**Kick-off: outdoor wicker storage cabinet**

Customers with a patio or balcony want one piece that stores towels, tableware and garden goods and also serves as a sideboard. We will make a wicker cabinet with doors and a drawer, sold as a flat-packed kit. Plan for 10,000 a year. It is a middle-price product: cost matters in every choice, but it must not feel flimsy.

**Storage**
- A main compartment for things up to 700 mm wide. Bottles 300 mm tall must stand on its floor and on its shelf, and the buyer chooses the shelf's height.
- A smaller compartment with its own shelf, and a drawer that opens at least 200 mm and cannot fall out.
- Loads: main shelf 12 kg, main floor 15 kg, small shelf 6 kg, drawer 4 kg, serving top 15 kg. The loaded main shelf may sag 8 mm.

**Size and use**
- At most 1,350 mm wide and 480 mm deep, handles included.
- A smooth serving top 800 to 1,000 mm above the ground, with a guard at least 80 mm high at the back and both ends.
- Doors open at least 120 degrees, stay shut by themselves and open with a pull under 30 N.
- It stands free with everything open, on ground that is uneven by 6 mm.
- Five years outdoors in sun, rain and frost.

**Delivery**
- At most 40 kg.
- No packed piece larger than 1,300 x 550 mm, the carrier's limit.
- The buyer builds it with no more than two simple tools from the box.

**Making it**
We are a general garden furniture maker. We bend, press, saw, machine and weld metal, work timber and sheet, and paint and upholster. Regular suppliers provide mouldings, castings, extrusions, textiles, stone, glass and hardware.

**Design reasoning**

**What the loads come to**

I design above the brief's loads: 150 N on the main shelf, 200 N on the main floor, 80 N on the small shelf, 50 N in the drawer and 200 N on the top. I add two cases of my own. A hand presses a closed door against its lower stop with 50 N, and someone leans 50 N on the free edge of an open door.

**Two unequal bays, three hinged doors**

Equal bays fail. Even at 1,350 mm overall, two sides and a divider leave about 645 mm each, and the brief wants 700 mm. So the divider stands off centre, and the bays are 807 and 337 mm wide. The drawer goes over a small door in the narrow bay.

Sliding doors would save room in front, but they uncover only half an opening. At the full 1,350 mm that is still under 675 mm. The wide bay therefore gets a pair of hinged doors. The hinge pins stand 5 mm in front of the frames, so the doors can swing well past 90 degrees.

**A body that fits the carrier**

A welded body is far too big to ship, so the cabinet is a set of flat frames that the buyer bolts together. The back needs one more cut. Even with the lowest allowed top and guard it would be about 800 mm high, against 550 mm. I split it into two halves of 1,154 x 453.5 mm, joined by three bolts.

The ends and back run up past the top and form the guard. Six legs carry the load. The two under the divider are worst: half of the wide floor, both shelves and the drawer, plus all of the top load, is 100 + 75 + 40 + 25 + 200 = 440 N. With up to half the cabinet's weight that is about 600 N, or 300 N a foot if both share it evenly. The feet are rated at 40 kg, or 392 N. With the top load right at the front edge, the front one takes about 400 N, so a stronger foot must be chosen.

**Steel tube under the weave**

The frames are S235 square tube with a 1 mm wall: 20 mm for the outer frames, 16 mm for the divider, shelves, doors and drawer, and 12 mm where space over the drawer is tight. Aluminium would not rust, but the same section bends three times as far, and steel already meets the mass limit. The main shelf's two 16 mm rails share 150 N over 797 mm and sag about 1.1 mm.

The weave alone would sag too far across a shelf, so 6 mm wires run under it every 130 mm. Each takes about 25 N over 318 mm and bends 0.8 mm.

At 10,000 a year, tube is sawn, drilled in jigs, MIG welded in flat jigs and powder coated. This asks for few sections, square or 45 degree ends, and all drilling before the coat. Lugs, plates, tabs and wall straps are blanked from one 2.5 mm strip, and the straps are then bent.

Rain gets into the tubes at their holes. Without drains it would stand at least 3 mm deep in the floors' end rails, the deck's side rails and two rails of the divider, so each has two 4 mm drains in its underside.

**Covering the frames**

Winding strand onto each frame by hand takes too much labour at this price. I use woven mat of UV-stable polyethylene, 1.5 mm thick. It is cut with fused edges, folded round the outer tubes and laced on with 1.5 mm strand. The mat has eyes where bolts pass and notches where metal must meet metal.

**One thread for the buyer**

A 1 mm wall holds no M6 thread, so 53 rivet nuts are crimped in after coating. All 56 bolts are M6 with a 4 mm hexagon socket. Three of them take loose nuts and need a 10 mm spanner. Clearance holes in the frames are 8 mm, which leaves about 0.9 mm of float each way after the coat, so the frames shift into line before the bolts are tightened.

**The glass top**

Stemmed glasses wobble on weave, and thin sheet metal drums and dents. I choose a bought pane of toughened glass, 1,113 x 333 x 5 mm, lying flush in its frame with 2 mm of room all round. It rests on rubber pads, six on tabs and two on a cross bar. With 200 N midway between tabs 520 mm apart, the pane sees 200 x 520 / 4 = 26 N·m, or about 19 MPa if that spreads over its full depth. Enamelled toughened glass has a strength of 75 MPa, but the higher stress from a load at the front edge is still to be worked out.

The bolts at the frame's ends lie 4 mm below its middle. On the middle line their 13 mm heads would stand 1.5 mm into the glass.

**A drawer without ball slides**

Ball slides take about 13 mm a side out of a 337 mm bay, and they collect grit outdoors. Instead, two acetal strips under the drawer run on the bare side rails of a deck. Two plates on the drawer's rear rail meet a stop bar after 245 mm, with about 130 mm still inside.

At that point the drawer wants to tip. With 50 N in it and about 22 N of its own, the rear lifts with 72 x 58 / 121 = 35 N. A 12 mm kicker tube holds it down, with a third acetal strip between them.

**Doors that shut on rubber**

A bought double roller catch, rated at 20 N, holds each door at its lower free corner. Rubber bumpers on welded tabs take the slam, so the catch does not. Handles are bent 8 mm stainless rod, screwed on from inside the stile. Hinges, catches, feet, plugs and fasteners are bought.

**Two straps to the wall**

I estimate that roughly 100 N on an open door's edge tips the empty cabinet when it is not tied, and so does a gust of about 12 m/s on its back. Two bent steel straps therefore tie the top of the back to a wall.

I size them for a child of 30 kg who hangs on a door's free edge, 410 mm in front of the front feet, and leans back with half that weight, 870 mm up. That is 300 x 0.41 + 150 x 0.87 = 254 N·m. I double it for a jerk and leave out the cabinet's own weight. At the wall screws, 1,010 mm up, this is about 500 N, and one strap may have to take it all. Its screw sits 15 mm above its foot, so the 40 mm strip sees 7.5 N·m. That is about 220 MPa beside its bolt hole, and S235 yields at 235 MPa. This is too little margin on an estimated load, so the strap must become wider or thicker.

The kit has two 6 mm coach screws, which the 10 mm spanner turns, and plugs for masonry. The wall and these screws are not drawn.

**Order of assembly**

In the factory each frame is welded, coated, fitted with nuts and plugs, covered and given its hardware. The buyer works with the body on its back up to the end of step 4, then stands it up:

1. The two back halves, then the left side.
2. The wide shelf and wide floor, then the divider.
3. The top frame, deck, narrow floor and narrow shelf.
4. The right side and the front rails.
5. The doors, on loose hinge pins, then the drawer and its stop plates.
6. The glass. The feet are turned by hand.
7. The wall straps, then their screws in the wall.

**Check against the brief**

- Width: met, 1,203 of 1,350 mm. Depth: met, 436 of 480 mm over the handles and wall straps.
- Serving top: met, 895 mm, between 800 and 1,000. Guard: met, about 100 mm against 80.
- Things 700 mm wide: met, 790 mm at the shelf plates. Bottles of 300 mm: met with the shelf in the middle, 350 mm at the door stops.
- Shelf height: met, three positions. Changing it later means tilting the shelf off its pins, which is to be tested.
- Loads: to be tested. The sums above cover the main shelf, the glass in part and the feet, which fall short only under my higher loads. The main floor, small shelf, drawer and my two door cases still need theirs.
- Sag: to be tested. Rails and wires give about 2 mm, and I estimate 3 to 4 mm for the weave.
- Doors: met for each door with the drawer and the other doors shut, 195, 152 and 195 degrees against 120. Missed with the drawer out: the large door beside it then meets the drawer just past 90 degrees. Drawer: met, 245 mm against 200 and stopped at both ends, as long as that door is not in its way. Any door hinged beside a drawer meets it, so I ask you: is 90 degrees enough there while the drawer is out?
- Door pull and staying shut: to be tested; 20 N is the supplier's rating.
- Uneven ground: met, 8 mm of adjustment for 6 mm, with 12 mm of stud still in the plug.
- Standing free with everything open: to be tested.
- Mass: 33 of 40 kg, so met if packing and tools stay under 7 kg. Largest piece: met, 1,157 x 457 mm against 1,300 x 550. Tools: met for the cabinet, one key and one spanner. Missed for its wall straps, whose holes in the wall need a drill. May buyers use their own?
- Five years outdoors: to be tested. Powder hardly reaches the insides of the wet tubes, so they may need galvanising. Price: not costed.

**What stays open**

- Rain passes the glass joint and the weave, so the contents get wet. Must towels stay dry in rain? They would then need a closed waterproof bag, not yet costed. The drawer's two handle posts have no drains and can hold about 40 mm of water below the holes for their handle screws. Each needs a drain just above the lower rail.
- Bolts clamp hollow tube. I estimate that a 20 mm tube dents at about 2,200 N, so they may only be hand tight. A hex key can exceed that, so the tubes need spacer sleeves or the key a torque limit.
- The cabinet is only safe from tipping once it is strapped. It belongs against a wall and must be tied to that wall, never to a railing that a child could climb over from its top. You asked for one that stands free: may it be sold for use at a wall only? If not, it needs a deeper base or ballast. A strap can pry on its wall screw with about 1,250 N, and whether common walls hold that is to be tested. The door hinges are not sized for a hanging child, and that sum is due before release.
- The loaded drawer droops about 5 mm when out and may need 28 to 43 N to pull. Both are estimates to be tested.
- Each front rail hangs on one bolt per end. If it slips, it turns until its stop tabs meet the floor, about 1.5 mm at the bumpers. Each lug needs a second bolt to prevent it.
- The small door has a bumper only at the bottom, so its top corner can be pushed in a little. It needs another one under the deck.

design.py (build123d, millimetres) builds the pieces and their assembly, and ends with product, the parts list, where each made piece names the folder of its shop programs. Part 1 of 2:

FILE: design.py
"""Outdoor wicker storage cabinet: welded tube frames under woven skins, bolted together by the buyer."""
from collections import defaultdict, namedtuple
from functools import cache

from build123d import *


# Stock
BIG, SMALL = 20, 16  # the square tubes of the frames
SLIM = 12  # square tube between drawer and glass
INSET = (BIG - SMALL) / 2  # between the middles of two tubes, where one face is flush
WALL, CORNER = 1, 1.5  # their wall and outside corner radius
STRIP = 2.5  # lugs, plates and tabs
WICKER = 1.5  # thickness of the weave
LACE, STITCH, STITCH_CLEAR = 1.5, 30, 14  # the strand that laces it on, its pitch, and room at rungs and washers
WIRE_D, WIDE_WIRES, NARROW_WIRES = 6, [-260, -130, 0, 130, 260], [-50, 50]  # they carry the weave of floors and shelves
DRAIN = 4  # lets rain out of a tube

# Body: x from the left side, y from the front, z from the floor
WIDTH, DEPTH, HEIGHT = 1200, 400, 995
GAP = 2 * WICKER  # between two frames: the bolts draw weave against weave
FOOT_D, FOOT_H, FOOT_STUD = 22, 8, 20  # levelling foot: the fingers reach its ribs while it stands
PLUG_H, PLUG_DEEP = 3, 11  # rim and stem of a tube plug
RIBS, RIB_PITCH, RIB_H, RIB_T, RIB_GRIP = 4, 2.4, 1.2, 0.9, 0.08  # its ribs, as they lie folded back in the tube
BASE_Z, DECK_Z, TOP_Z = 95, 730, 885  # middle of the floors, the drawer's deck and the top frame
SHELF_Z = [BASE_Z + k * (TOP_Z - BASE_Z) / 4 for k in (1, 2, 3)]
DIVIDER_X = 835
INNER_W, INNER_D = WIDTH - 2 * (BIG + GAP), DEPTH - BIG - GAP
WIDE_BAY, NARROW_BAY = (BIG, DIVIDER_X - SMALL / 2), (DIVIDER_X + SMALL / 2, WIDTH - BIG)
WIDE_X, NARROW_X = sum(WIDE_BAY) / 2, sum(NARROW_BAY) / 2
WIDE_W, NARROW_W = (right - left - 2 * GAP for left, right in (WIDE_BAY, NARROW_BAY))
SHELF_GAP = 5  # at each end of a shelf
WIDE_SHELF_W, NARROW_SHELF_W = (right - left - 2 * SHELF_GAP for left, right in (WIDE_BAY, NARROW_BAY))
FLOOR_Y = 25  # front edge of floors and shelves
FLOOR_D = DEPTH - 2 * FLOOR_Y
PANEL_Z = BASE_Z - BIG / 2  # lower edge of the sides and the back
BACK_H = (HEIGHT - PANEL_Z - GAP) / 2  # the back is in two halves
BACK_Z = [PANEL_Z + BACK_H / 2, HEIGHT - BACK_H / 2]
LEG_Z = FOOT_H + PLUG_H
POST_L = HEIGHT - BIG - LEG_Z
POST_Z = LEG_Z + POST_L / 2

# Bolts, M6. Each welding jig takes its tubes by their bolt holes; what error is left, the wide holes take up.
THREAD, BOLT_HOLE, BOLT_HEAD, BOLT_HEAD_H, BOLT_KEY = 6, 8, 13, 2.5, 4
WASHER_D, WASHER_BORE, WASHER_T = 14, 6.4, 1.2
NUT_HOLE = 9.2  # for a rivet nut: 9 once coated
NUT_HEAD, NUT_HEAD_H, NUT_COLLAR, NUT_NECK, NUT_DEEP = 13, 1.5, 12, 3, 9.5  # the nut as set in the tube's wall
NUT_BORE = 7  # of its neck
LONG, SHORT = BIG + WICKER, SMALL + WICKER  # from a washer through a tube and its weave to the nut's head
TOP_W, DECK_W = (span - 2 * NUT_HEAD_H for span in (WIDTH - 2 * BIG, NARROW_BAY[1] - NARROW_BAY[0]))  # their bare ends bear on the nuts' heads
BOLT_ROW, PIN_ROW = [-120, 120], [-90, 90]  # from the middle of the depth
INNER_ROW, INNER_PINS = ([y + (DEPTH - INNER_D) / 2 for y in row] for row in (BOLT_ROW, PIN_ROW))  # the same, on an inner panel
BACK_ROW, SEAM_ROW, UPRIGHT_BOLT = [-100, 100], [-400, 0, 400], -150  # from the middle of a back panel
TOP_DROP = 4  # the top frame's bolts lie low, so that their heads and washers clear the glass
NOTCH = NUT_HEAD + 2  # left open in the wicker round a bolt

# Shelves, front rails and top
PIN_D, PIN_L, PIN_SEAT, PIN_HOLE = 6, 30, 6.2, 7  # a spare hole takes no finger
PIN_PLAY = (PIN_HOLE - PIN_D) / 2
PLATE_W, PLATE_REACH, PLATE_HOLE = 15, 23, 7
PLATE_Z = [z - PIN_PLAY + NUT_HEAD_H for z in SHELF_Z]  # the divider's shelf rails
NARROW_SHELF_Z = PLATE_Z[1] - PIN_PLAY
LUG_DROP = 25  # bolt below the middle of a front rail
LUG_Y, LUG_Z = BIG / 2, BASE_Z - LUG_DROP  # the front rails lie flush with the posts
GLASS_T, GLASS_PLAY = 5, 2
PAD_D, PAD_H, PAD_IN = 12, 2.5, 10  # a pad lies close to the root of its tab
BAR_PADS = [-150, 150]  # two more on the cross bar
TAB_W, TAB_REACH, TAB_ROW = 25, 15, [-520, 0, 520]  # the outer tabs keep the pane's ends off the bolts
PAD_Z = TOP_Z + BIG / 2 - GLASS_T
CROSS_BAR_Z = PAD_Z - PAD_H - SMALL / 2
DIVIDER_TOP = CROSS_BAR_Z - SMALL / 2 - NUT_HEAD_H
DIVIDER_L = DIVIDER_TOP - LEG_Z
DIVIDER_Z = LEG_Z + DIVIDER_L / 2
DIVIDER_H = DIVIDER_TOP - BASE_Z + SMALL / 2
STRAP_W, STRAP_REACH, STRAP_H, STRAP_SCREW = 40, 15, 26, 16  # wall strap: from its bolt to the wall, its height and its screw's
STRAP_ROW = SEAM_ROW[::2]  # the back's lacing leaves room there

# Doors: frame sizes, without the wicker
DOOR_Z0, DOOR_W, DOOR_H, SMALL_DOOR_W, SMALL_DOOR_H = 113, 388, 754, 316, 602
DOOR_Z, SMALL_DOOR_Z = DOOR_Z0 + DOOR_H / 2, DOOR_Z0 + SMALL_DOOR_H / 2
HINGE_GAP, HINGE_OUT = 12, 5  # from post to stile; pin in front of the frames
HINGE_ROW, SMALL_HINGE_ROW = [-265, 265], [-205, 205]  # from the middle of the door
HINGE_L, HINGE_T, KNUCKLE_D, KNUCKLES = 50, 1.5, 6, 4
HINGE_PIN, HINGE_PLAY, HINGE_BOLTS = 3, 0.1, [-16, 16]  # the door leaf's rivets lie opposite the bolts
RIVET_D, RIVET_HEAD, RIVET_CROWN, RIVET_BULB, RIVET_HOLE = 3.2, 6.7, 1.3, 4.6, 3.5  # blind rivet; its hole is 3.3 once coated
HINGE_NOTCH = HINGE_L + 4
HINGE_HALF = (HINGE_GAP - NUT_HEAD_H) / 2  # from the pin to the back of each leaf
OUTER_SWING, INNER_SWING = 195.5, 152  # until a door meets its side panel, or the next handle
STOP_REACH, BUMPER_D, BUMPER_H = 25, 10, BIG - SMALL  # a door shuts on rubber bumpers, on tabs behind the front rails
WIDE_STOPS = [WIDE_BAY[0] + HINGE_GAP + DOOR_W - SMALL / 2, WIDE_BAY[1] - HINGE_GAP - DOOR_W + SMALL / 2]
NARROW_STOPS = [NARROW_BAY[1] - HINGE_GAP - SMALL_DOOR_W + SMALL / 2]
HANDLE_D, HANDLE_OUT, HANDLE_R, HANDLE_ROW = 8, 27, 20, [-60, 60]
HANDLE_LEG = HANDLE_OUT - HANDLE_R  # it seats on the tube's face and covers the screw's hole
HANDLE_THREAD, HANDLE_SCREW_L, HANDLE_SCREW_HOLE, HANDLE_ACCESS = 4, 6, 4.5, 9  # the screw's head goes in through the rear wall
HANDLE_TAP, HANDLE_DRILL, HANDLE_CORE = 7.5, 9.5, 3.3

# Roller catch: y from the back of the door
STRIKE_IN, CATCH_ROW = 40, [-18, 18]
SCREW_D, SCREW_PILOT, SCREW_HOLE, SCREW_SLOT = 3.5, 2.7, 3.8, 8  # tapping screws; catch and strike are set in slots
CATCH_W, CATCH_L, CATCH_T, STRIKE_H = 48, 44, 0.8, 12
SPEAR = [(1.5, 0), (1.5, 9), (3.5, 11), (0.5, 19)]  # half of its outline: steep behind, with a long lead-in
ROLLER_D, ROLLER_H, ROLLER_X, ROLLER_Y = 6, 10, 4.7, 8.2  # free, the rollers would lie 0.2 deeper than the spear lets them
CATCH_Y = FLOOR_Y - SMALL / 2  # its screws go into the floor's front rail
CATCH_Z = BASE_Z + SMALL / 2 + WICKER  # on the weave
CATCH_D = CATCH_L + SMALL - FLOOR_Y  # its base, from the floor's front edge
STRIKE_Z = DOOR_Z0 + SMALL / 2  # on the door's bottom rail
WIDE_CATCHES = [WIDE_BAY[0] + HINGE_GAP + DOOR_W - STRIKE_IN, WIDE_BAY[1] - HINGE_GAP - DOOR_W + STRIKE_IN]
NARROW_CATCHES = [NARROW_BAY[1] - HINGE_GAP - SMALL_DOOR_W + STRIKE_IN]
WIDE_SPOTS, NARROW_SPOTS = [x - WIDE_X for x in WIDE_CATCHES], [x - NARROW_X for x in NARROW_CATCHES]  # the same, on a floor

# Drawer: frame sizes, without the wicker
DRAWER_PLAY = 2.5  # at each side and over its top glide
GLIDE_W, GLIDE_T, GLIDE_PROUD = 14, 4, 1  # acetal strip; the lower ones stand out beyond the weave and guide it sideways too
GLIDE_L, GLIDE_ROW, TOP_GLIDE_L, TOP_GLIDE_ROW = 360, [-165, -55, 55, 165], 40, [-12, 12]
GLIDE_SINK, GLIDE_SCREW_HEAD, GLIDE_SCREW_L = 8, 6.8, 13  # the screws' heads lie below the sliding face
DRAWER_W = NARROW_BAY[1] - NARROW_BAY[0] - 4 * WICKER - 2 * DRAWER_PLAY
DRAWER_D = INNER_D - BIG + NUT_HEAD_H + SMALL  # shut, its plates touch the top frame's rear rail
DRAWER_Z0 = DECK_Z + SMALL / 2 + GLIDE_T + WICKER  # its glides run on the deck's bare side rails
DRAWER_H = TOP_Z - BIG / 2 - DRAWER_PLAY - GLIDE_T - DRAWER_Z0
GLIDE_X = (DRAWER_W - GLIDE_W) / 2 + WICKER + GLIDE_PROUD
DRAWER_WIRES = [-75, 0, 75]
DECK_MAT_W = DECK_W - 2 * (SMALL + GAP)  # the wicker leaves the deck's side rails bare
GUIDE_Z = DRAWER_Z0 + DRAWER_H / 2  # a rail in the right side keeps it straight
STOP_ROW = [-75, 75]
DRAWER_TRAVEL = 245  # a third of it stays in the cabinet
KICKER_L = DRAWER_TRAVEL + STRIP  # from the stop bar to the top frame's rear rail
STOP_BAR_L = (WIDTH + TOP_W) / 2 - BIG - NARROW_BAY[0]

X, Y, Z = Vector(1, 0, 0), Vector(0, 1, 0), Vector(0, 0, 1)
ON, UNDER = (Align.CENTER, Align.CENTER, Align.MIN), (Align.CENTER, Align.CENTER, Align.MAX)
MITRED = (-1, 1)
Holes = namedtuple("Holes", "face d along through off", defaults=(False, 0))
Notches = namedtuple("Notches", "edge along width into behind", defaults=(NOTCH, 0, False))
LUG_NOTCH = Notches(-X, [-DIVIDER_H / 2], 2 * BIG, BIG)  # in the divider's wicker
GLIDE_NOTCH = Notches(-Y, [0], TOP_GLIDE_L + 4, behind=True)  # in the drawer's


def at(point, z_dir=Z, x_dir=None):
    return Plane(origin=point, x_dir=x_dir, z_dir=z_dir).location


# Tubes


def tube(size, length, *rows, mitres=()):
    """Square tube along x, with +y inside a mitred frame. It notes the seats of its rivet nuts."""
    seats = []
    with BuildPart() as bar:
        with BuildSketch(Plane.YZ):
            RectangleRounded(size, size, CORNER)
            RectangleRounded(size - 2 * WALL, size - 2 * WALL, CORNER - WALL, mode=Mode.SUBTRACT)
        extrude(amount=length / 2, both=True)
        for end in mitres:
            split(bisect_by=Plane(X * end * (length - size) / 2, z_dir=(-end, -1, 0)))
        for row in rows:
            face = Plane(row.face * size / 2, X, row.face)
            with BuildSketch(face):
                with Locations(*[(x, row.off) for x in row.along]):
                    Circle(row.d / 2)
            extrude(amount=-size if row.through else -size / 2, mode=Mode.SUBTRACT)
            if row.d == NUT_HOLE:
                seats += [face * Pos(x, row.off) for x in row.along]
    bar.part.seats = seats
    return bar.part


def bolt_holes(face, along, off=0):
    return Holes(face, BOLT_HOLE, along, True, off)


def hinge_holes(door_z, hinges, off):
    return Holes(Z, NUT_HOLE, [door_z + z + dz for z in hinges for dz in HINGE_BOLTS], off=off)


def leaf_holes(hinges):
    return Holes(-Y, RIVET_HOLE, [z + dz for z in hinges for dz in HINGE_BOLTS])


def handle_holes(front, along):
    return Holes(front, HANDLE_SCREW_HOLE, along), Holes(-front, HANDLE_ACCESS, along)


def catch_holes(face, *spots):
    return Holes(face, SCREW_PILOT, [x + dx for x in spots for dx in CATCH_ROW])


def drains(face, length):
    """One near each end of a rail's underside."""
    return Holes(face, DRAIN, [end * (length / 2 - BIG) for end in (-1, 1)])


def leg_drain(face, length):
    """Just above the leg's plug."""
    return Holes(face, DRAIN, [PLUG_DEEP + PLUG_H + DRAIN / 2 - length / 2])


def post(*rows):
    return tube(BIG, POST_L, *rows, leg_drain(Z, POST_L))


def make_left_front_post():
    return post(Holes(Z, NUT_HOLE, [LUG_Z - POST_Z]), hinge_holes(DOOR_Z - POST_Z, HINGE_ROW, INSET))


def make_right_front_post():
    return post(Holes(Z, NUT_HOLE, [LUG_Z - POST_Z]), hinge_holes(SMALL_DOOR_Z - POST_Z, SMALL_HINGE_ROW, -INSET))


def make_rear_post():
    return post(Holes(Z, NUT_HOLE, [z + dz - POST_Z for z in BACK_Z for dz in BACK_ROW]))


def make_side_top_rail():
    return tube(BIG, DEPTH)  # it shuts the top of both posts


def make_side_rail():
    return tube(BIG, DEPTH - 2 * BIG, Holes(Z, NUT_HOLE, BOLT_ROW))


def make_side_guide_rail():
    return tube(BIG, DEPTH - 2 * BIG)


def make_side_offset_rail():
    return tube(BIG, DEPTH - 2 * BIG, Holes(Z, NUT_HOLE, BOLT_ROW, off=INSET))


def make_side_pin_rail():
    return tube(BIG, DEPTH - 2 * BIG, Holes(Z, PIN_HOLE, PIN_ROW), drains(Y, DEPTH - 2 * BIG))


def make_back_rail():
    return tube(BIG, INNER_W, Holes(-Y, NUT_HOLE, STRAP_ROW), mitres=MITRED)


def make_back_bottom_rail():
    return tube(BIG, INNER_W, drains(-Y, INNER_W), mitres=MITRED)


def make_back_nut_rail():
    return tube(BIG, INNER_W, Holes(-Y, NUT_HOLE, SEAM_ROW), drains(-Y, INNER_W), mitres=MITRED)


def make_back_bolt_rail():
    return tube(BIG, INNER_W, bolt_holes(-Y, SEAM_ROW), mitres=MITRED)


def make_back_stile():
    return tube(BIG, BACK_H, bolt_holes(-Y, BACK_ROW), mitres=MITRED)


def make_back_upright():
    return tube(BIG, BACK_H - 2 * BIG, Holes(Z, NUT_HOLE, [UPRIGHT_BOLT]))


def make_divider_front_post():
    lug = bolt_holes(Z, [LUG_Z - DIVIDER_Z], INSET)
    return tube(SMALL, DIVIDER_L, lug, hinge_holes(DOOR_Z - DIVIDER_Z, HINGE_ROW, 0), leg_drain(Y, DIVIDER_L), mitres=[1])


def make_divider_rear_post():
    return tube(SMALL, DIVIDER_L, bolt_holes(-Y, [z + UPRIGHT_BOLT - DIVIDER_Z for z in BACK_Z]), leg_drain(Y, DIVIDER_L), mitres=[1])


def make_divider_top_rail():
    return tube(SMALL, INNER_D, bolt_holes(-Y, INNER_ROW), mitres=MITRED)


def make_divider_bottom_rail():
    return tube(SMALL, INNER_D - 2 * SMALL, bolt_holes(Z, INNER_ROW), drains(-Y, INNER_D - 2 * SMALL))


def make_divider_rail():
    return tube(SMALL, INNER_D - 2 * SMALL, Holes(Z, NUT_HOLE, INNER_ROW))


def make_divider_pin_rail():
    return tube(SMALL, INNER_D - 2 * SMALL, Holes(Z, NUT_HOLE, INNER_ROW), Holes(Y, PIN_HOLE, INNER_PINS), drains(Z, INNER_D - 2 * SMALL))


def make_top_rail():
    return tube(BIG, TOP_W, mitres=MITRED)


def make_top_left_rail():
    return tube(BIG, INNER_D, bolt_holes(-Y, INNER_ROW, TOP_DROP), mitres=MITRED)


def make_top_right_rail():
    return tube(BIG, INNER_D, bolt_holes(-Y, [-y for y in INNER_ROW], TOP_DROP), mitres=MITRED)


def make_top_cross_bar():
    return tube(SMALL, INNER_D - 2 * BIG, Holes(Z, NUT_HOLE, INNER_ROW))


def make_top_stop_bar():
    return tube(SLIM, STOP_BAR_L)


def make_top_kicker():
    return tube(SLIM, KICKER_L)


def make_wide_rail():
    return tube(SMALL, WIDE_SHELF_W, mitres=MITRED)


def make_wide_floor_rail():
    return tube(SMALL, WIDE_W, mitres=MITRED)


def make_wide_catch_rail():
    return tube(SMALL, WIDE_W, catch_holes(Z, *WIDE_SPOTS), mitres=MITRED)


def make_narrow_rail():
    return tube(SMALL, NARROW_SHELF_W, mitres=MITRED)


def make_narrow_floor_rail():
    return tube(SMALL, NARROW_W, mitres=MITRED)


def make_narrow_catch_rail():
    return tube(SMALL, NARROW_W, catch_holes(Z, *NARROW_SPOTS), mitres=MITRED)


def make_floor_end_rail():
    return tube(SMALL, FLOOR_D, bolt_holes(-Y, BOLT_ROW), drains(Z, FLOOR_D), mitres=MITRED)


def make_shelf_end_rail():
    return tube(SMALL, FLOOR_D, mitres=MITRED)


def make_shelf_pin_rail():
    return tube(SMALL, FLOOR_D, Holes(Y, PIN_SEAT, PIN_ROW, through=True), mitres=MITRED)


def make_deck_side_rail():
    return tube(SMALL, INNER_D - 2 * PLUG_H, bolt_holes(-Y, INNER_ROW), drains(Z, INNER_D - 2 * PLUG_H))


def make_deck_cross_rail():
    return tube(SMALL, DECK_W - 2 * SMALL)


def front_rail(bay):
    return tube(BIG, bay[1] - bay[0] - 2 * STRIP - NUT_HEAD_H)


def make_long_front_rail():
    return front_rail(WIDE_BAY)


def make_short_front_rail():
    return front_rail(NARROW_BAY)


def make_door_hinge_stile():
    return tube(SMALL, DOOR_H, leaf_holes(HINGE_ROW), mitres=MITRED)


def make_door_handle_stile():
    return tube(SMALL, DOOR_H, *handle_holes(-Z, HANDLE_ROW), mitres=MITRED)


def make_door_top_rail():
    return tube(SMALL, DOOR_W, mitres=MITRED)


def make_door_middle_rail():
    return tube(SMALL, DOOR_W - 2 * SMALL)


def make_left_door_bottom_rail():
    return tube(SMALL, DOOR_W, catch_holes(-Z, DOOR_W / 2 - STRIKE_IN), drains(-Y, DOOR_W), mitres=MITRED)


def make_right_door_bottom_rail():
    return tube(SMALL, DOOR_W, catch_holes(-Z, STRIKE_IN - DOOR_W / 2), drains(-Y, DOOR_W), mitres=MITRED)


def make_small_door_hinge_stile():
    return tube(SMALL, SMALL_DOOR_H, leaf_holes(SMALL_HINGE_ROW), mitres=MITRED)


def make_small_door_handle_stile():
    return tube(SMALL, SMALL_DOOR_H, *handle_holes(-Z, HANDLE_ROW), mitres=MITRED)


def make_small_door_top_rail():
    return tube(SMALL, SMALL_DOOR_W, mitres=MITRED)


def make_small_door_middle_rail():
    return tube(SMALL, SMALL_DOOR_W - 2 * SMALL)


def make_small_door_bottom_rail():
    return tube(SMALL, SMALL_DOOR_W, catch_holes(-Z, STRIKE_IN - SMALL_DOOR_W / 2), drains(-Y, SMALL_DOOR_W), mitres=MITRED)


def make_drawer_rail():
    return tube(SMALL, DRAWER_W, mitres=MITRED)


def make_drawer_stop_rail():
    return tube(SMALL, DRAWER_W, Holes(Y, NUT_HOLE, STOP_ROW), Holes(Z, SCREW_PILOT, TOP_GLIDE_ROW), mitres=MITRED)


def make_drawer_side_rail():
    return tube(SMALL, DRAWER_D, mitres=MITRED)


def make_drawer_glide_rail():
    return tube(SMALL, DRAWER_D, Holes(Z, SCREW_PILOT, GLIDE_ROW, off=(DRAWER_W - SMALL) / 2 - GLIDE_X), mitres=MITRED)


def make_drawer_post():
    return tube(SMALL, DRAWER_H - 2 * SMALL)


def make_drawer_handle_post():
    return tube(SMALL, DRAWER_H - 2 * SMALL, *handle_holes(Z, [0]))


# Wicker: woven mat with fused edges, drawn round the tubes and laced on, where a weaver would wind the strand on by hand


def tuck(deep):
    """How far a skin reaches in on the back of its frame: across the flat of the tube."""
    return (BIG if deep == BIG else SMALL) - CORNER

def wrap(span, deep):
    """Section of a skin that lies on a frame and goes round two of its edges."""
    with BuildSketch() as section:
        with Locations((0, -deep / 2)):
            RectangleRounded(span + 2 * WICKER, deep + 2 * WICKER, CORNER + WICKER)
            RectangleRounded(span, deep, CORNER, mode=Mode.SUBTRACT)
        with Locations((0, -deep)):
            Rectangle(span - 2 * tuck(deep), 2 * WICKER, mode=Mode.SUBTRACT)
    return section.sketch


def notches(w, h, deep, row):
    """What is left out of a skin's edge at nuts and fittings: all of the wrap, or only what lies behind the frame."""
    way, span = (Y, w) if row.edge.X else (X, h)
    with BuildPart() as gaps:
        with Locations(*[at(row.edge * (span / 2 + WICKER) + way * s - Z * deep, row.edge, way) for s in row.along]):
            Box(row.width, 2 * CORNER, tuck(deep) + CORNER + WICKER, align=UNDER)
            if not row.behind:
                Box(row.width, 3 * deep, row.into + CORNER + WICKER, align=UNDER)
    return gaps.part


def wicker(w, h, deep, *rows, eyes=(), holes=()):
    """Skin for a frame of w x h whose face lies on z = 0. Bolts pass through eyes in its edges, and holes in its face and tuck."""
    with BuildPart() as skin:
        extrude(Plane.XZ * wrap(w, deep), h / 2 - CORNER, both=True)
        for edge in (Y, -Y):  # at the corners, the upper and lower tucks run through
            add(notches(w, h, deep, Notches(edge, [0], 2 * w, behind=True)), mode=Mode.SUBTRACT)
        extrude(Plane.YZ * wrap(h, deep), w / 2 - CORNER, both=True)
        for row in rows:
            add(notches(w, h, deep, row), mode=Mode.SUBTRACT)
        for edge, along in eyes:
            way, span = (Y, w) if edge.X else (X, h)
            with Locations(*[at(edge * (span / 2 + WICKER) + way * s - Z * deep / 2, edge) for s in along]):
                Hole(BOLT_HOLE / 2, WICKER)
        for x, y, d in holes:
            with Locations((x, y, WICKER)):
                Hole(d / 2, SMALL + 2 * WICKER)
    return skin.part

def side_wicker(front, door_z, hinges):
    h, middle = HEIGHT - PANEL_Z, (HEIGHT + PANEL_Z) / 2
    legs = Notches(-Y, [-DEPTH / 2, DEPTH / 2], 2 * (BIG + 2 * WICKER))
    with BuildPart() as skin:
        extrude(Plane.XZ.offset(h / 2 - BIG) * wrap(DEPTH, BIG), PANEL_Z + BIG - LEG_Z)  # it runs on down both legs
        Box(DEPTH - 2 * BIG, 2 * HEIGHT, 3 * BIG, mode=Mode.SUBTRACT)
        add(wicker(DEPTH, h, BIG, legs, Notches(-Y, BOLT_ROW, behind=True)))
        for row in (Notches(front, [door_z + z - middle for z in hinges], HINGE_NOTCH, behind=True),
                    Notches(front, [LUG_Z - middle], behind=True),
                    Notches(-front, [z + dz - middle for z in BACK_Z for dz in BACK_ROW], behind=True)):
            add(notches(DEPTH, h, BIG, row), mode=Mode.SUBTRACT)
        with Locations(*[(end * DEPTH / 2, (h - BIG) / 2, 0) for end in (-1, 1)]):  # the top rail's plugs lie flush in the weave
            Box(CORNER + WICKER, BIG, 3 * BIG, mode=Mode.SUBTRACT)
    return skin.part


def make_left_side_wicker():
    return side_wicker(X, DOOR_Z, HINGE_ROW)


def make_right_side_wicker():
    return side_wicker(-X, SMALL_DOOR_Z, SMALL_HINGE_ROW)


def make_back_wicker():
    return wicker(INNER_W, BACK_H, BIG, eyes=[(X, BACK_ROW), (-X, BACK_ROW), (-Y, SEAM_ROW)])


def make_upper_back_wicker():
    return wicker(INNER_W, BACK_H, BIG, Notches(Y, SEAM_ROW), Notches(-Y, STRAP_ROW), eyes=[(X, BACK_ROW), (-X, BACK_ROW)])


def make_divider_wicker():
    middle = DIVIDER_TOP - DIVIDER_H / 2
    rows = (INNER_ROW, BASE_Z, BOLT_HOLE), (INNER_PINS, PLATE_Z[1], PIN_HOLE + 1), (INNER_ROW, DECK_Z, NOTCH)
    hinges = Notches(-X, [DOOR_Z + z - middle for z in HINGE_ROW], HINGE_NOTCH, behind=True)
    leg = Notches(-Y, [INNER_D / 2], 2 * (SMALL + WICKER))
    return wicker(INNER_D, DIVIDER_H, SMALL, hinges, LUG_NOTCH, leg, Notches(Y, INNER_ROW), eyes=[(X, [z + UPRIGHT_BOLT - middle for z in BACK_Z])],
                  holes=[(y, z - middle, d) for row, z, d in rows for y in row])


def floor_wicker(w, spots):
    screws = [(x + dx, (SMALL - FLOOR_D) / 2, SCREW_HOLE) for x in spots for dx in CATCH_ROW]
    return wicker(w, FLOOR_D, SMALL, eyes=[(X, BOLT_ROW), (-X, BOLT_ROW)], holes=screws)


def make_wide_floor_wicker():
    return floor_wicker(WIDE_W, WIDE_SPOTS)


def make_narrow_floor_wicker():
    return floor_wicker(NARROW_W, NARROW_SPOTS)


def shelf_wicker(w):
    return wicker(w, FLOOR_D, SMALL, Notches(X, BOLT_ROW, PLATE_W + 4, behind=True), eyes=[(-X, PIN_ROW)])


def make_wide_shelf_wicker():
    return shelf_wicker(WIDE_SHELF_W)


def make_narrow_shelf_wicker():
    return shelf_wicker(NARROW_SHELF_W)


def make_deck_wicker():
    with BuildPart() as skin:
        extrude(Plane.YZ * wrap(INNER_D, SMALL), DECK_MAT_W / 2, both=True)
    return skin.part


def door_wicker(w, h, hinges):
    corners = [Notches(edge, [w / 2], 2 * STRIKE_IN + CATCH_W + 4, behind=True) for edge in (Y, -Y)]  # bare for strike and bumpers
    return wicker(w, h, SMALL, Notches(-X, hinges, HINGE_NOTCH), *corners, holes=[((w - SMALL) / 2, y, HANDLE_ACCESS) for y in HANDLE_ROW])


def make_door_wicker():
    return door_wicker(DOOR_W, DOOR_H, HINGE_ROW)


def make_small_door_wicker():
    return door_wicker(SMALL_DOOR_W, SMALL_DOOR_H, SMALL_HINGE_ROW)


def make_drawer_wicker():
    screws = [(side * GLIDE_X, y, SCREW_HOLE) for side in (-1, 1) for y in GLIDE_ROW]
    return wicker(DRAWER_W, DRAWER_D, DRAWER_H, GLIDE_NOTCH, eyes=[(Y, HANDLE_ROW)], holes=screws)


# Lacing: a strand runs along each tuck, and its stitches cross the tube's inner face to the mat. It is round, but drawn square


def stitches(length, outline, skip=()):
    """A run along x, at the inner rear corner of a tube that lies toward -y and +z; each stitch has this outline."""
    count = int(length // STITCH)
    row = [STITCH * (k - (count - 1) / 2) for k in range(count)]
    with BuildPart() as strand:
        with BuildSketch(*[Plane.YZ.offset(x) for x in row if all(abs(x - s) > STITCH_CLEAR for s in skip)]):
            Polygon(*outline, align=None)
        extrude(amount=LACE / 2, both=True)
        Box(length, LACE, LACE, align=(Align.CENTER, Align.MAX, Align.MAX))
    return strand.part


def across(size):
    return [(0, -LACE), (LACE, -LACE), (LACE, size), (0, size)]


def lacing(w, h, size, skip_x=(), skip_y=(), notch=None, outline=None):
    """All round a frame of w x h whose face lies on z = 0."""
    with BuildPart() as strand:
        for way, length, span, skip in ((X, w, h, skip_x), (Y, h, w, skip_y)):
            for side in (1, -1):
                corner = at(way.cross(Z) * side * (span / 2 - size) - Z * size, Z, way * side)
                add(corner * stitches(length - 2 * tuck(size), outline or across(size), [side * s for s in skip]))
        if notch:
            add(notches(w, h, size, notch), mode=Mode.SUBTRACT)
    return strand.part


def make_side_lacing():
    middle, leg_l = (HEIGHT + PANEL_Z) / 2, PANEL_Z + BIG - LEG_Z
    rungs, leg = [*SHELF_Z, NARROW_SHELF_Z, DECK_Z, GUIDE_Z, TOP_Z - INSET], LEG_Z + leg_l / 2
    with BuildPart() as strand:
        add(lacing(DEPTH, HEIGHT - PANEL_Z, BIG, skip_y=[z - middle for z in rungs]))
        for end in (1, -1):  # on down both legs
            add(at((end * (DEPTH / 2 - BIG), leg - middle, -BIG), Z, Y * end) * stitches(leg_l, across(BIG), [end * (BASE_Z - leg)]))
    return strand.part


def make_back_lacing():
    return lacing(INNER_W, BACK_H, BIG, [*SEAM_ROW, DIVIDER_X - WIDTH / 2], BACK_ROW)


def make_divider_lacing():
    heights = [*PLATE_Z, DECK_Z, *[z + UPRIGHT_BOLT for z in BACK_Z]]
    return lacing(INNER_D, DIVIDER_H, SMALL, INNER_ROW, [z - DIVIDER_TOP + DIVIDER_H / 2 for z in heights], LUG_NOTCH)


def make_wide_floor_lacing():
    return lacing(WIDE_W, FLOOR_D, SMALL, WIDE_WIRES, BOLT_ROW)


def make_narrow_floor_lacing():
    return lacing(NARROW_W, FLOOR_D, SMALL, NARROW_WIRES, BOLT_ROW)


def make_wide_shelf_lacing():
    return lacing(WIDE_SHELF_W, FLOOR_D, SMALL, WIDE_WIRES, PIN_ROW)


def make_narrow_shelf_lacing():
    return lacing(NARROW_SHELF_W, FLOOR_D, SMALL, NARROW_WIRES, PIN_ROW)


def make_deck_lacing():
    return stitches(DECK_MAT_W, across(SMALL))


def make_door_lacing():
    return lacing(DOOR_W, DOOR_H, SMALL, skip_y=[0])


def make_small_door_lacing():
    return lacing(SMALL_DOOR_W, SMALL_DOOR_H, SMALL, skip_y=[0])


def make_drawer_lacing():
    under_rail = [(0, -LACE), (LACE, -LACE), (LACE, SMALL + LACE), (-SMALL, SMALL + LACE), (-SMALL, SMALL), (0, SMALL)]  # on to the wall
    return lacing(DRAWER_W, DRAWER_D, SMALL, [0, *HANDLE_ROW, *STOP_ROW], notch=GLIDE_NOTCH, outline=under_rail)


def make_wire_lacing():
    r = WIRE_D / 2  # each stitch loops over a wire and holds the drawer's floor up against it
    half = [(r + LACE, -LACE), (r + LACE, WIRE_D), (r, WIRE_D), (r, 0)]
    return stitches(DRAWER_D - 2 * BIG, [*half, *[(-y, z) for y, z in reversed(half)]])


# Strip and rod


def strap(w, reach, hole=None):
    """Strip with a round end about the origin; it reaches along +x."""
    with BuildPart() as blank:
        with BuildSketch() as outline:
            Rectangle(reach, w, align=(Align.MIN, Align.CENTER))
            fillet(outline.vertices().group_by(Axis.X)[-1], CORNER)
            Circle(w / 2)
        extrude(amount=STRIP)
        if hole:
            Hole(hole / 2)
    return blank.part


def make_rail_lug():
    return strap(BIG, LUG_DROP + BIG / 2, BOLT_HOLE)


def make_plate():
    return strap(PLATE_W, PLATE_REACH, PLATE_HOLE)


def make_glass_tab():
    return strap(TAB_W, TAB_REACH)


def make_door_stop():
    return strap(BIG, STOP_REACH)


def make_wall_strap():
    """Bolted down at the origin, it reaches along +x to the wall and turns up there for a screw."""
    inside = STRAP_REACH - STRIP
    with BuildPart() as bent:
        with BuildSketch(Plane.XZ) as outline:
            Polygon((-BIG / 2, 0), (STRAP_REACH, 0), (STRAP_REACH, STRAP_H), (inside, STRAP_H), (inside, STRIP), (-BIG / 2, STRIP), align=None)
            fillet(outline.vertices().sort_by_distance((STRAP_REACH, 0, 0))[0], 2 * STRIP)
            fillet(outline.vertices().sort_by_distance((inside, STRIP, 0))[0], STRIP)
        extrude(amount=STRAP_W / 2, both=True)
        fillet(bent.edges().filter_by(Axis.X).group_by(Axis.Z)[-1], 2 * STRIP)
        fillet(bent.edges().filter_by(Axis.Z).group_by(Axis.X)[0], 2 * STRIP)
        Hole(PLATE_HOLE / 2)
        with Locations(at((0, 0, STRAP_SCREW), X)):
            Hole(PLATE_HOLE / 2)
    return bent.part


def glide(length, row):
    """Strip along x whose sliding face looks up."""
    with BuildPart() as strip:
        Box(length, GLIDE_W, GLIDE_T, align=ON)
        with Locations(*[(x, 0, GLIDE_T) for x in row]):
            CounterSinkHole(SCREW_HOLE / 2, GLIDE_SINK / 2, counter_sink_angle=90)
    return strip.part


def make_drawer_glide():
    return glide(GLIDE_L, GLIDE_ROW)


def make_top_glide():
    return glide(TOP_GLIDE_L, TOP_GLIDE_ROW)


def wire(span):
    """Rod along x, between two tubes of a frame."""
    with BuildPart() as rod:
        with BuildSketch(Plane.YZ):
            Circle(WIRE_D / 2)
        extrude(amount=span / 2 - SMALL, both=True)
    return rod.part


def make_shelf_wire():
    return wire(FLOOR_D)


def make_drawer_wire():
    return wire(DRAWER_D)


def make_shelf_pin():
    with BuildPart() as pin:
        Cylinder(PIN_D / 2, PIN_L, align=ON)
        chamfer(pin.edges().filter_by(GeomType.CIRCLE), 0.5)
    return pin.part


def make_handle():
    ends = [Vector(x, 0, 0) for x in HANDLE_ROW]
    with BuildPart() as handle:
        with BuildLine():
            FilletPolyline(ends[0], *[(x, 0, HANDLE_OUT) for x in HANDLE_ROW], ends[1], radius=HANDLE_R)
        with BuildSketch(Plane(ends[0])):
            Circle(HANDLE_D / 2)
        sweep()
        with Locations(*ends):  # tapped M4
            Cylinder(HANDLE_THREAD / 2, HANDLE_TAP, align=ON, mode=Mode.SUBTRACT)
            Cylinder(HANDLE_CORE / 2, HANDLE_DRILL, align=ON, mode=Mode.SUBTRACT)
    return handle.part


# Bought parts


def make_glass():
    with BuildPart() as pane:
        Box(TOP_W - 2 * (BIG + GLASS_PLAY), INNER_D - 2 * (BIG + GLASS_PLAY), GLASS_T, align=ON)
        chamfer(pane.edges(), 0.5)
    return pane.part


def rubber_pad(d, h):
    with BuildPart() as pad:
        Cone(d / 2 - 1, d / 2, h, align=UNDER)
    return pad.part


def make_glass_pad():
    return rubber_pad(PAD_D, PAD_H)


def make_door_bumper():
    return rubber_pad(BUMPER_D, BUMPER_H)


def hinge_leaf(side, knuckles, hole):
    """Cranked leaf: the pin stands along z, and the leaf reaches back along +y."""
    pitch, back, r = HINGE_L / KNUCKLES, side * HINGE_HALF, KNUCKLE_D / 2
    with BuildPart() as leaf:
        with BuildSketch():
            outside = [(side * r, 0), (side * r, r), (back, HINGE_OUT), (back, HINGE_OUT + SMALL)]
            Polygon(*outside, *[(x - side * HINGE_T, y) for x, y in reversed(outside)], align=None)
        extrude(amount=HINGE_L / 2, both=True)
        Cylinder(r + HINGE_PLAY, HINGE_L, mode=Mode.SUBTRACT)
        with Locations(*[(0, 0, (k + 0.5) * pitch - HINGE_L / 2) for k in knuckles]):
            Cylinder(r, pitch - HINGE_PLAY)
            with Locations((side * (r - HINGE_T / 2), r / 2)):
                Box(HINGE_T, r, pitch - HINGE_PLAY)
        Hole((HINGE_PIN + HINGE_PLAY) / 2)
        with Locations(*[at((0, HINGE_OUT + SMALL / 2, z), X) for z in HINGE_BOLTS]):
            Hole(hole / 2)
    return leaf.part


def make_post_leaf():
    return hinge_leaf(-1, range(0, KNUCKLES, 2), BOLT_HOLE)


def make_door_leaf():
    return hinge_leaf(1, range(1, KNUCKLES, 2), RIVET_HOLE)


def make_hinge_pin():
    with BuildPart() as pin:
        with Locations((0, 0, (HINGE_L - HINGE_PLAY) / 2)):
            Cylinder(KNUCKLE_D / 2 - 0.5, 1, align=ON)
            Cylinder(HINGE_PIN / 2, HINGE_L - HINGE_PLAY, align=UNDER)
        chamfer([pin.edges().sort_by(Axis.Z)[k] for k in (0, -1)], 0.5)
    return pin.part


def make_catch():
    top = STRIKE_Z - CATCH_Z + ROLLER_H / 2
    with BuildPart() as catch:
        with Locations((0, CATCH_L)):
            Box(CATCH_W, CATCH_D, CATCH_T, align=(Align.CENTER, Align.MAX, Align.MIN))
        with Locations((0, CATCH_L - CATCH_T / 2)):  # the back carries both arms
            Box(2 * ROLLER_X + ROLLER_D, CATCH_T, top, align=ON)
        with BuildSketch():
            with Locations(*[(x, CATCH_Y) for x in CATCH_ROW]):
                SlotOverall(SCREW_SLOT, SCREW_HOLE, rotation=90)
        extrude(amount=CATCH_T, mode=Mode.SUBTRACT)
    return catch.part


def make_catch_arm():
    with BuildPart() as arm:
        with BuildSketch():
            with Locations((ROLLER_X, ROLLER_Y)):
                Circle(ROLLER_D / 2)
            with Locations((ROLLER_X + ROLLER_D / 2 - CATCH_T, ROLLER_Y)):
                Rectangle(CATCH_T, CATCH_L - CATCH_T - ROLLER_Y, align=(Align.CENTER, Align.MIN))
        extrude(amount=ROLLER_H / 2, both=True)
    return arm.part


def make_strike():
    with BuildPart() as strike:
        with BuildSketch():
            Polygon(*SPEAR, *[(-x, y) for x, y in reversed(SPEAR)], align=None)
        extrude(amount=ROLLER_H / 2, both=True)
        Box(CATCH_W, CATCH_T, STRIKE_H, align=(Align.CENTER, Align.MIN, Align.CENTER))
        with BuildSketch(Plane.XZ):
            with Locations(*[(x, 0) for x in CATCH_ROW]):
                SlotOverall(SCREW_SLOT, SCREW_HOLE)
        extrude(amount=-CATCH_T, mode=Mode.SUBTRACT)
    return strike.part


def plug(size, thread=None, rim=PLUG_H):
    """Its rim lies on the tube's end, z = 0, and its stem goes down into the tube."""
    stem, rib = size - 2 * (WALL + RIB_H), size - 2 * WALL + RIB_GRIP
    with BuildPart() as body:
        with BuildSketch():
            RectangleRounded(size, size, CORNER)
        extrude(amount=rim)
        with BuildSketch():
            Rectangle(stem, stem)
        extrude(amount=-PLUG_DEEP)
        with BuildSketch(*[Plane.XY.offset(-RIB_PITCH * (k + 1)) for k in range(RIBS)]):
            RectangleRounded(rib, rib, CORNER - WALL + RIB_GRIP / 2)
        extrude(amount=RIB_T)
        if thread:
            Hole(thread / 2)
    return body.part


def make_side_plug():
    return plug(BIG, rim=WICKER)


def make_deck_plug():
    return plug(SMALL)


def make_leg_plug():
    return plug(BIG, THREAD)


def make_divider_leg_plug():
    return plug(SMALL, THREAD)


def make_foot():
    with BuildPart() as foot:
        with BuildSketch():
            Circle(FOOT_D / 2)
            with PolarLocations(FOOT_D / 2, 24):  # ribbed for the fingers
                Circle(0.5, mode=Mode.SUBTRACT)
        extrude(amount=-FOOT_H)
        Cylinder(THREAD / 2, FOOT_STUD, align=ON)
    return foot.part


def make_rivet_nut():
    with BuildPart() as nut:  # as set: its neck has filled the hole and folded to a collar behind the wall
        Cylinder(NUT_HEAD / 2, NUT_HEAD_H, align=ON)
        Cylinder(NUT_HOLE / 2, NUT_DEEP, align=UNDER)
        with Locations((0, 0, -WALL)):
            Cylinder(NUT_COLLAR / 2, NUT_NECK - WALL, align=UNDER)
        Hole(THREAD / 2)
        with Locations((0, 0, NUT_HEAD_H)):
            Hole(NUT_BORE / 2, NUT_HEAD_H + NUT_NECK)
    return nut.part


def make_hinge_rivet():
    with BuildPart() as rivet:  # as set: it has swollen to fill the holes, round the rest of its mandrel
        Cylinder(RIVET_HEAD / 2, RIVET_CROWN, align=ON)
        chamfer(rivet.edges().sort_by(Axis.Z)[-1], RIVET_CROWN * 2 / 3)
        Cylinder(RIVET_HOLE / 2, HINGE_T + WALL, align=UNDER)
        with Locations((0, 0, -HINGE_T - WALL)):
            Cone(RIVET_D / 2, RIVET_BULB / 2, RIVET_D, align=UNDER)
    return rivet.part


def make_washer():
    with BuildPart() as washer:
        Cylinder(WASHER_D / 2, WASHER_T, align=ON)
        Hole(WASHER_BORE / 2)
    return washer.part


def make_nut():
    with BuildPart() as nut:  # ISO 4032 M6
        with BuildSketch():
            RegularPolygon(5, 6, major_radius=False)
        extrude(amount=5.2)
        Hole(THREAD / 2)
    return nut.part

def bolt(length):
    with BuildPart() as body:
        Cylinder(BOLT_HEAD / 2, BOLT_HEAD_H, align=ON)
        Cylinder(THREAD / 2, length, align=UNDER)
        chamfer([body.edges().sort_by(Axis.Z)[k] for k in (0, -1)], 0.6)
        with BuildSketch(Plane.XY.offset(BOLT_HEAD_H)):
            RegularPolygon(BOLT_KEY / 2, 6, major_radius=False)
        extrude(amount=-BOLT_HEAD_H, mode=Mode.SUBTRACT)
    return body.part


def make_bolt_15():
    return bolt(15)


def make_bolt_30():
    return bolt(30)


def make_bolt_35():
    return bolt(35)


def make_bolt_40():
    return bolt(40)


def make_bolt_70():
    return bolt(70)


def screw(d, length, head, high, sunk=False):
    """With a cross recess: a pan head that bears on z = 0, or a countersunk head whose face lies there."""
    with BuildPart() as body:
        if sunk:
            Cone(d / 2, head / 2, high, align=UNDER)
        else:
            Cylinder(head / 2, high, align=ON)
            fillet(body.edges().sort_by(Axis.Z)[-1], high / 2)
        Cylinder(d / 2, length, align=UNDER)
        chamfer(body.edges().sort_by(Axis.Z)[0], d / 8)
        with Locations(*[Pos(0, 0, 0 if sunk else high) * Rot(0, 0, turn) for turn in (0, 90)]):
            Box(head / 2, 1, 1.5, align=UNDER, mode=Mode.SUBTRACT)
    return body.part


def make_handle_screw():
    return screw(HANDLE_THREAD, HANDLE_SCREW_L, 8, 3.1)  # ISO 7045


def make_catch_screw():
    return screw(SCREW_D, 9.5, 6.6, 2.9)


def make_glide_screw():
    return screw(SCREW_D, GLIDE_SCREW_L, GLIDE_SCREW_HEAD, (GLIDE_SCREW_HEAD - SCREW_D) / 2, sunk=True)  # ISO 7050


# Putting it together. A panel is a list of steps; each step places copies and notes what joins them.

places, joins, order = defaultdict(list), [], []
Copy = namedtuple("Copy", "name make place")


@cache
def shape(make):
    return make()


def title(make):
    return make.__name__.removeprefix("make_").replace("_", " ").capitalize()


def copies(make):
    return [place * shape(make) for place in places[make]]


def lay(make, spots):
    """Gives a piece one more copy at each spot."""
    first = len(places[make]) + 1
    places[make] += spots
    return [Copy(f"{title(make)}-{k}", make, spot) for k, spot in enumerate(spots, first)]


def put(steps, make, spots, way, travel=40):
    """One step of assembly: new copies come in from this way."""
    new = lay(make, spots)
    steps.append({"put": [copy.name for copy in new], "from": way, "travel": travel})
    return new


def join(some, others, how):
    joins.extend([a.name, b.name, how] for a in some for b in others)


def members(steps):
    return [name for step in steps for name in step["put"]]


def axis(place):
    return Plane(place).z_dir


def ladder(steps, way, stiles, rungs):
    """Two stiles, and rungs that are MIG welded to both."""
    tubes = [put(steps, make, [spot], way)[0] for make, spot in [stiles[0], *rungs, stiles[1]]]
    join([tubes[0], tubes[-1]], tubes[1:-1], "weld")
    return tubes

def rectangle(steps, place, w, h, size, bottom, left, right, top, *bars):
    """A mitred frame; it gives its tubes in the order bottom, left, right, bars, top."""
    x, y = (w - size) / 2, (h - size) / 2
    rails = [(bottom, place * at(-Y * y, Z, X)), (top, place * at(Y * y, Z, -X))]
    ends = [(left, place * at(-X * x, -Z, Y)), (right, place * at(X * x, -Z, -Y))]
    return ladder(steps, axis(place), rails, [*ends, *bars])


def set_nuts(steps, host):
    """Crimps a rivet nut into each seat of a tube, and gives the faces of their heads."""
    seats = [host.place * seat for seat in shape(host.make).seats]
    join(put(steps, make_rivet_nut, seats, axis(seats[0])), [host], "crimp")
    return [seat * Pos(0, 0, NUT_HEAD_H) for seat in seats]


def tie_on(steps, make, place):
    new = lay(make, [place])
    steps.append({"put": [new[0].name], "in_place": "tied"})
    return new


def lace(steps, make, place, skin, tubes):
    strand = tie_on(steps, make, place)
    join(strand, skin, "sew")
    join(strand, tubes, "tie")


def cover(steps, skin, strand, place, tubes):
    """The wicker is folded round the coated frame, drawn taut and laced to these tubes."""
    lace(steps, strand, place, tie_on(steps, skin, place), tubes)


def add_wires(steps, make, face, row, rails):
    """Welds wires across a frame, flush with the face that the wicker lies on."""
    wires = put(steps, make, [face * at((x, 0, -WIRE_D / 2), Z, Y) for x in row], axis(face))
    join(wires, rails, "weld")
    return wires


def add_door_stops(steps, rail, spots, z, reach):
    """Tabs behind a front rail, at the doors' free corners."""
    tabs = put(steps, make_door_stop, [at((x, BIG, z), Y, reach) for x in spots], Y)
    join(tabs, [rail], "weld")
    return tabs


def stick(steps, make, hosts, spots):
    """Self-adhesive rubber pads go on after the coat."""
    pads = put(steps, make, spots, -axis(spots[0]))
    for pad, host in zip(pads, hosts):
        join([pad], [host], "glue")
    return pads


def add_glides(steps, make, spots, row):
    put(steps, make, spots, axis(spots[0]))
    sunk = GLIDE_T - (GLIDE_SINK - GLIDE_SCREW_HEAD) / 2
    put(steps, make_glide_screw, [spot * Pos(x, 0, sunk) for spot in spots for x in row], axis(spots[0]), 20)


def plug_end(steps, make, host, end):
    spot = host.place * at(X * end * shape(host.make).bounding_box().max.X, X * end, Y)
    new = put(steps, make, [spot], axis(spot))
    join(new, [host], "press")
    return new[0]


def add_foot(steps, make, post):
    insert = plug_end(steps, make, post, -1)
    return put(steps, make_foot, [insert.place * at(Z * PLUG_H, -Z)], -Z)[0]


def bolt_on(steps, faces, grip, make, washer=True):
    """Bolts through a grip, into the nuts whose heads are these faces."""
    for face in faces:
        if washer:
            put(steps, make_washer, [face * Pos(0, 0, grip)], axis(face), 10)
        put(steps, make, [face * Pos(0, 0, grip + washer * WASHER_T)], axis(face), shape(make).bounding_box().size.Z + 10)


def bolt_through(faces, grip, make):
    bolt_on(order, faces, grip, make)
    put(order, make_washer, [face * Rot(180, 0, 0) for face in faces], -axis(faces[0]), 20)
    put(order, make_nut, [face * Rot(180, 0, 0) * Pos(0, 0, WASHER_T) for face in faces], -axis(faces[0]), 20)


def add_plates(steps, faces, reach):
    plates = put(steps, make_plate, [at(face.position, axis(face), reach) for face in faces], axis(faces[0]), 20)
    bolt_on(steps, faces, STRIP, make_bolt_15)
    return plates


def add_handle(steps, place):
    put(steps, make_handle, [place], -Y)
    put(steps, make_handle_screw, [place * at((x, 0, -WALL), -Z) for x in HANDLE_ROW], Y, 30)


def fit(name, steps, way, travel=60):
    order.extend([{"group": name, "steps": steps}, {"put": ["@" + name], "from": way, "travel": travel}])


def back_panel(z, bottom, top, skin):
    steps, middle = [], Vector(WIDTH / 2, DEPTH - BIG / 2, z)
    upright = make_back_upright, at((DIVIDER_X, middle.Y, z), -Y, Z)
    tubes = rectangle(steps, at(middle, Y, -X), INNER_W, BACK_H, BIG, bottom, make_back_stile, make_back_stile, top, upright)
    nuts = [set_nuts(steps, t) for t in tubes if shape(t.make).seats]
    cover(steps, skin, make_back_lacing, at(middle + Y * BIG / 2, Y, X), [*tubes[:3], tubes[-1]])
    return steps, nuts


def side_panel(x, inward, front_post, rails, skin):
    steps = []
    posts = [(make, at((x, y, POST_Z), inward, Z)) for make, y in ((front_post, BIG / 2), (make_rear_post, DEPTH - BIG / 2))]
    rails = [*rails, (make_side_offset_rail, TOP_Z - TOP_DROP + INSET, inward), (make_side_top_rail, HEIGHT - BIG / 2, Z)]
    tubes = ladder(steps, inward, posts, [(make, at((x, DEPTH / 2, z), face, (inward if face.Z else -Z).cross(face))) for make, z, face in rails])
    nuts = [set_nuts(steps, t) for t in tubes if shape(t.make).seats]
    for end in (-1, 1):
        plug_end(steps, make_side_plug, tubes[-2], end)
    feet = [add_foot(steps, make_leg_plug, post) for post in (tubes[0], tubes[-1])]
    cover(steps, skin, make_side_lacing, at((x - inward.X * BIG / 2, DEPTH / 2, (HEIGHT + PANEL_Z) / 2), -inward, inward.cross(Z)), [*tubes[:2], *tubes[-2:]])
    return steps, nuts, feet


def divider():
    steps, middle = [], Vector(DIVIDER_X, INNER_D / 2, 0)
    posts = [(make_divider_front_post, at((DIVIDER_X, SMALL / 2, DIVIDER_Z), -X, Z)),
             (make_divider_rear_post, at((DIVIDER_X, INNER_D - SMALL / 2, DIVIDER_Z), X, Z))]
    rails = [(make_divider_bottom_rail, BASE_Z, X), (make_divider_rail, PLATE_Z[0], -Z), (make_divider_pin_rail, PLATE_Z[1], -Z),
             (make_divider_rail, PLATE_Z[2], -Z), (make_divider_rail, DECK_Z, X), (make_divider_top_rail, DIVIDER_TOP - SMALL / 2, -X)]
    tubes = ladder(steps, X, posts, [(make, at(middle + Z * z, face, Y)) for make, z, face in rails])
    hinge_nuts, *plate_nuts, deck_nuts = [set_nuts(steps, t) for t in tubes if shape(t.make).seats]
    feet = [add_foot(steps, make_divider_leg_plug, post) for post in (tubes[0], tubes[-1])]
    cover(steps, make_divider_wicker, make_divider_lacing, at(middle + (SMALL / 2, 0, DIVIDER_TOP - DIVIDER_H / 2), X, Y), [*tubes[:2], *tubes[-2:]])
    plates = [add_plates(steps, nuts, -X) for nuts in plate_nuts]
    return steps, hinge_nuts, deck_nuts, plates, feet


def top_frame():
    steps, middle = [], Vector(WIDTH / 2, INNER_D / 2, TOP_Z)
    bar = make_top_cross_bar, at((DIVIDER_X, middle.Y, CROSS_BAR_Z), -Z, Y)
    tubes = rectangle(steps, at(middle, Z, X), TOP_W, INNER_D, BIG, make_top_rail, make_top_left_rail, make_top_right_rail, make_top_rail, bar)
    y, z = INNER_D - BIG - KICKER_L, TOP_Z - (BIG - SLIM) / 2  # the stop bar ends the drawer's travel, and the kicker holds its rear down
    stop_bar = put(steps, make_top_stop_bar, [Pos(NARROW_BAY[0] + STOP_BAR_L / 2, y - SLIM / 2, z)], Z)
    join(stop_bar, tubes[2:4], "weld")
    join(put(steps, make_top_kicker, [at((NARROW_X, y + KICKER_L / 2, z), Z, Y)], Z), [*stop_bar, tubes[-1]], "weld")
    tabs = []
    for rail, way in ((tubes[0], -Y), (tubes[-1], Y)):
        start = middle + way * (INNER_D / 2 - BIG - TAB_REACH) + Z * (PAD_Z - PAD_H - STRIP - TOP_Z)
        tabs += put(steps, make_glass_tab, [at(start + X * x, Z, way) for x in TAB_ROW], Z)
        join(tabs[-len(TAB_ROW):], [rail], "weld")
    door_stops = add_door_stops(steps, tubes[0], WIDE_STOPS, DOOR_Z0 + DOOR_H - SMALL / 2, Z)
    nuts = set_nuts(steps, tubes[3])
    stick(steps, make_door_bumper, door_stops, [tab.place for tab in door_stops])
    pads = stick(steps, make_glass_pad, tabs, [tab.place * at((TAB_REACH - PAD_IN, 0, STRIP), -Z) for tab in tabs])
    pads += stick(steps, make_glass_pad, [tubes[3]] * len(BAR_PADS), [tubes[3].place * Pos(x, 0, -SMALL / 2) for x in BAR_PADS])
    return steps, tubes[-1], stop_bar[0], nuts, pads


def floor(x, w, front, rear, skin, row, catches):
    steps, middle = [], at((x, DEPTH / 2, BASE_Z), Z, X)
    tubes = rectangle(steps, middle, w, FLOOR_D, SMALL, front, make_floor_end_rail, make_floor_end_rail, rear)
    face = middle * Pos(0, 0, SMALL / 2)
    add_wires(steps, make_shelf_wire, face, row, [tubes[0], tubes[-1]])
    cover(steps, *skin, face, tubes)
    spots = [Pos(catch, SMALL, CATCH_Z) for catch in catches]
    put(steps, make_catch, spots, Z)
    arms = [at((catch, SMALL, STRIKE_Z), Z * side, X * side) for catch in catches for side in (1, -1)]
    steps[-1]["put"] += [arm.name for arm in lay(make_catch_arm, arms)]  # they come as one unit
    put(steps, make_catch_screw, [spot * Pos(dx, CATCH_Y, CATCH_T) for spot in spots for dx in CATCH_ROW], Z)
    return steps
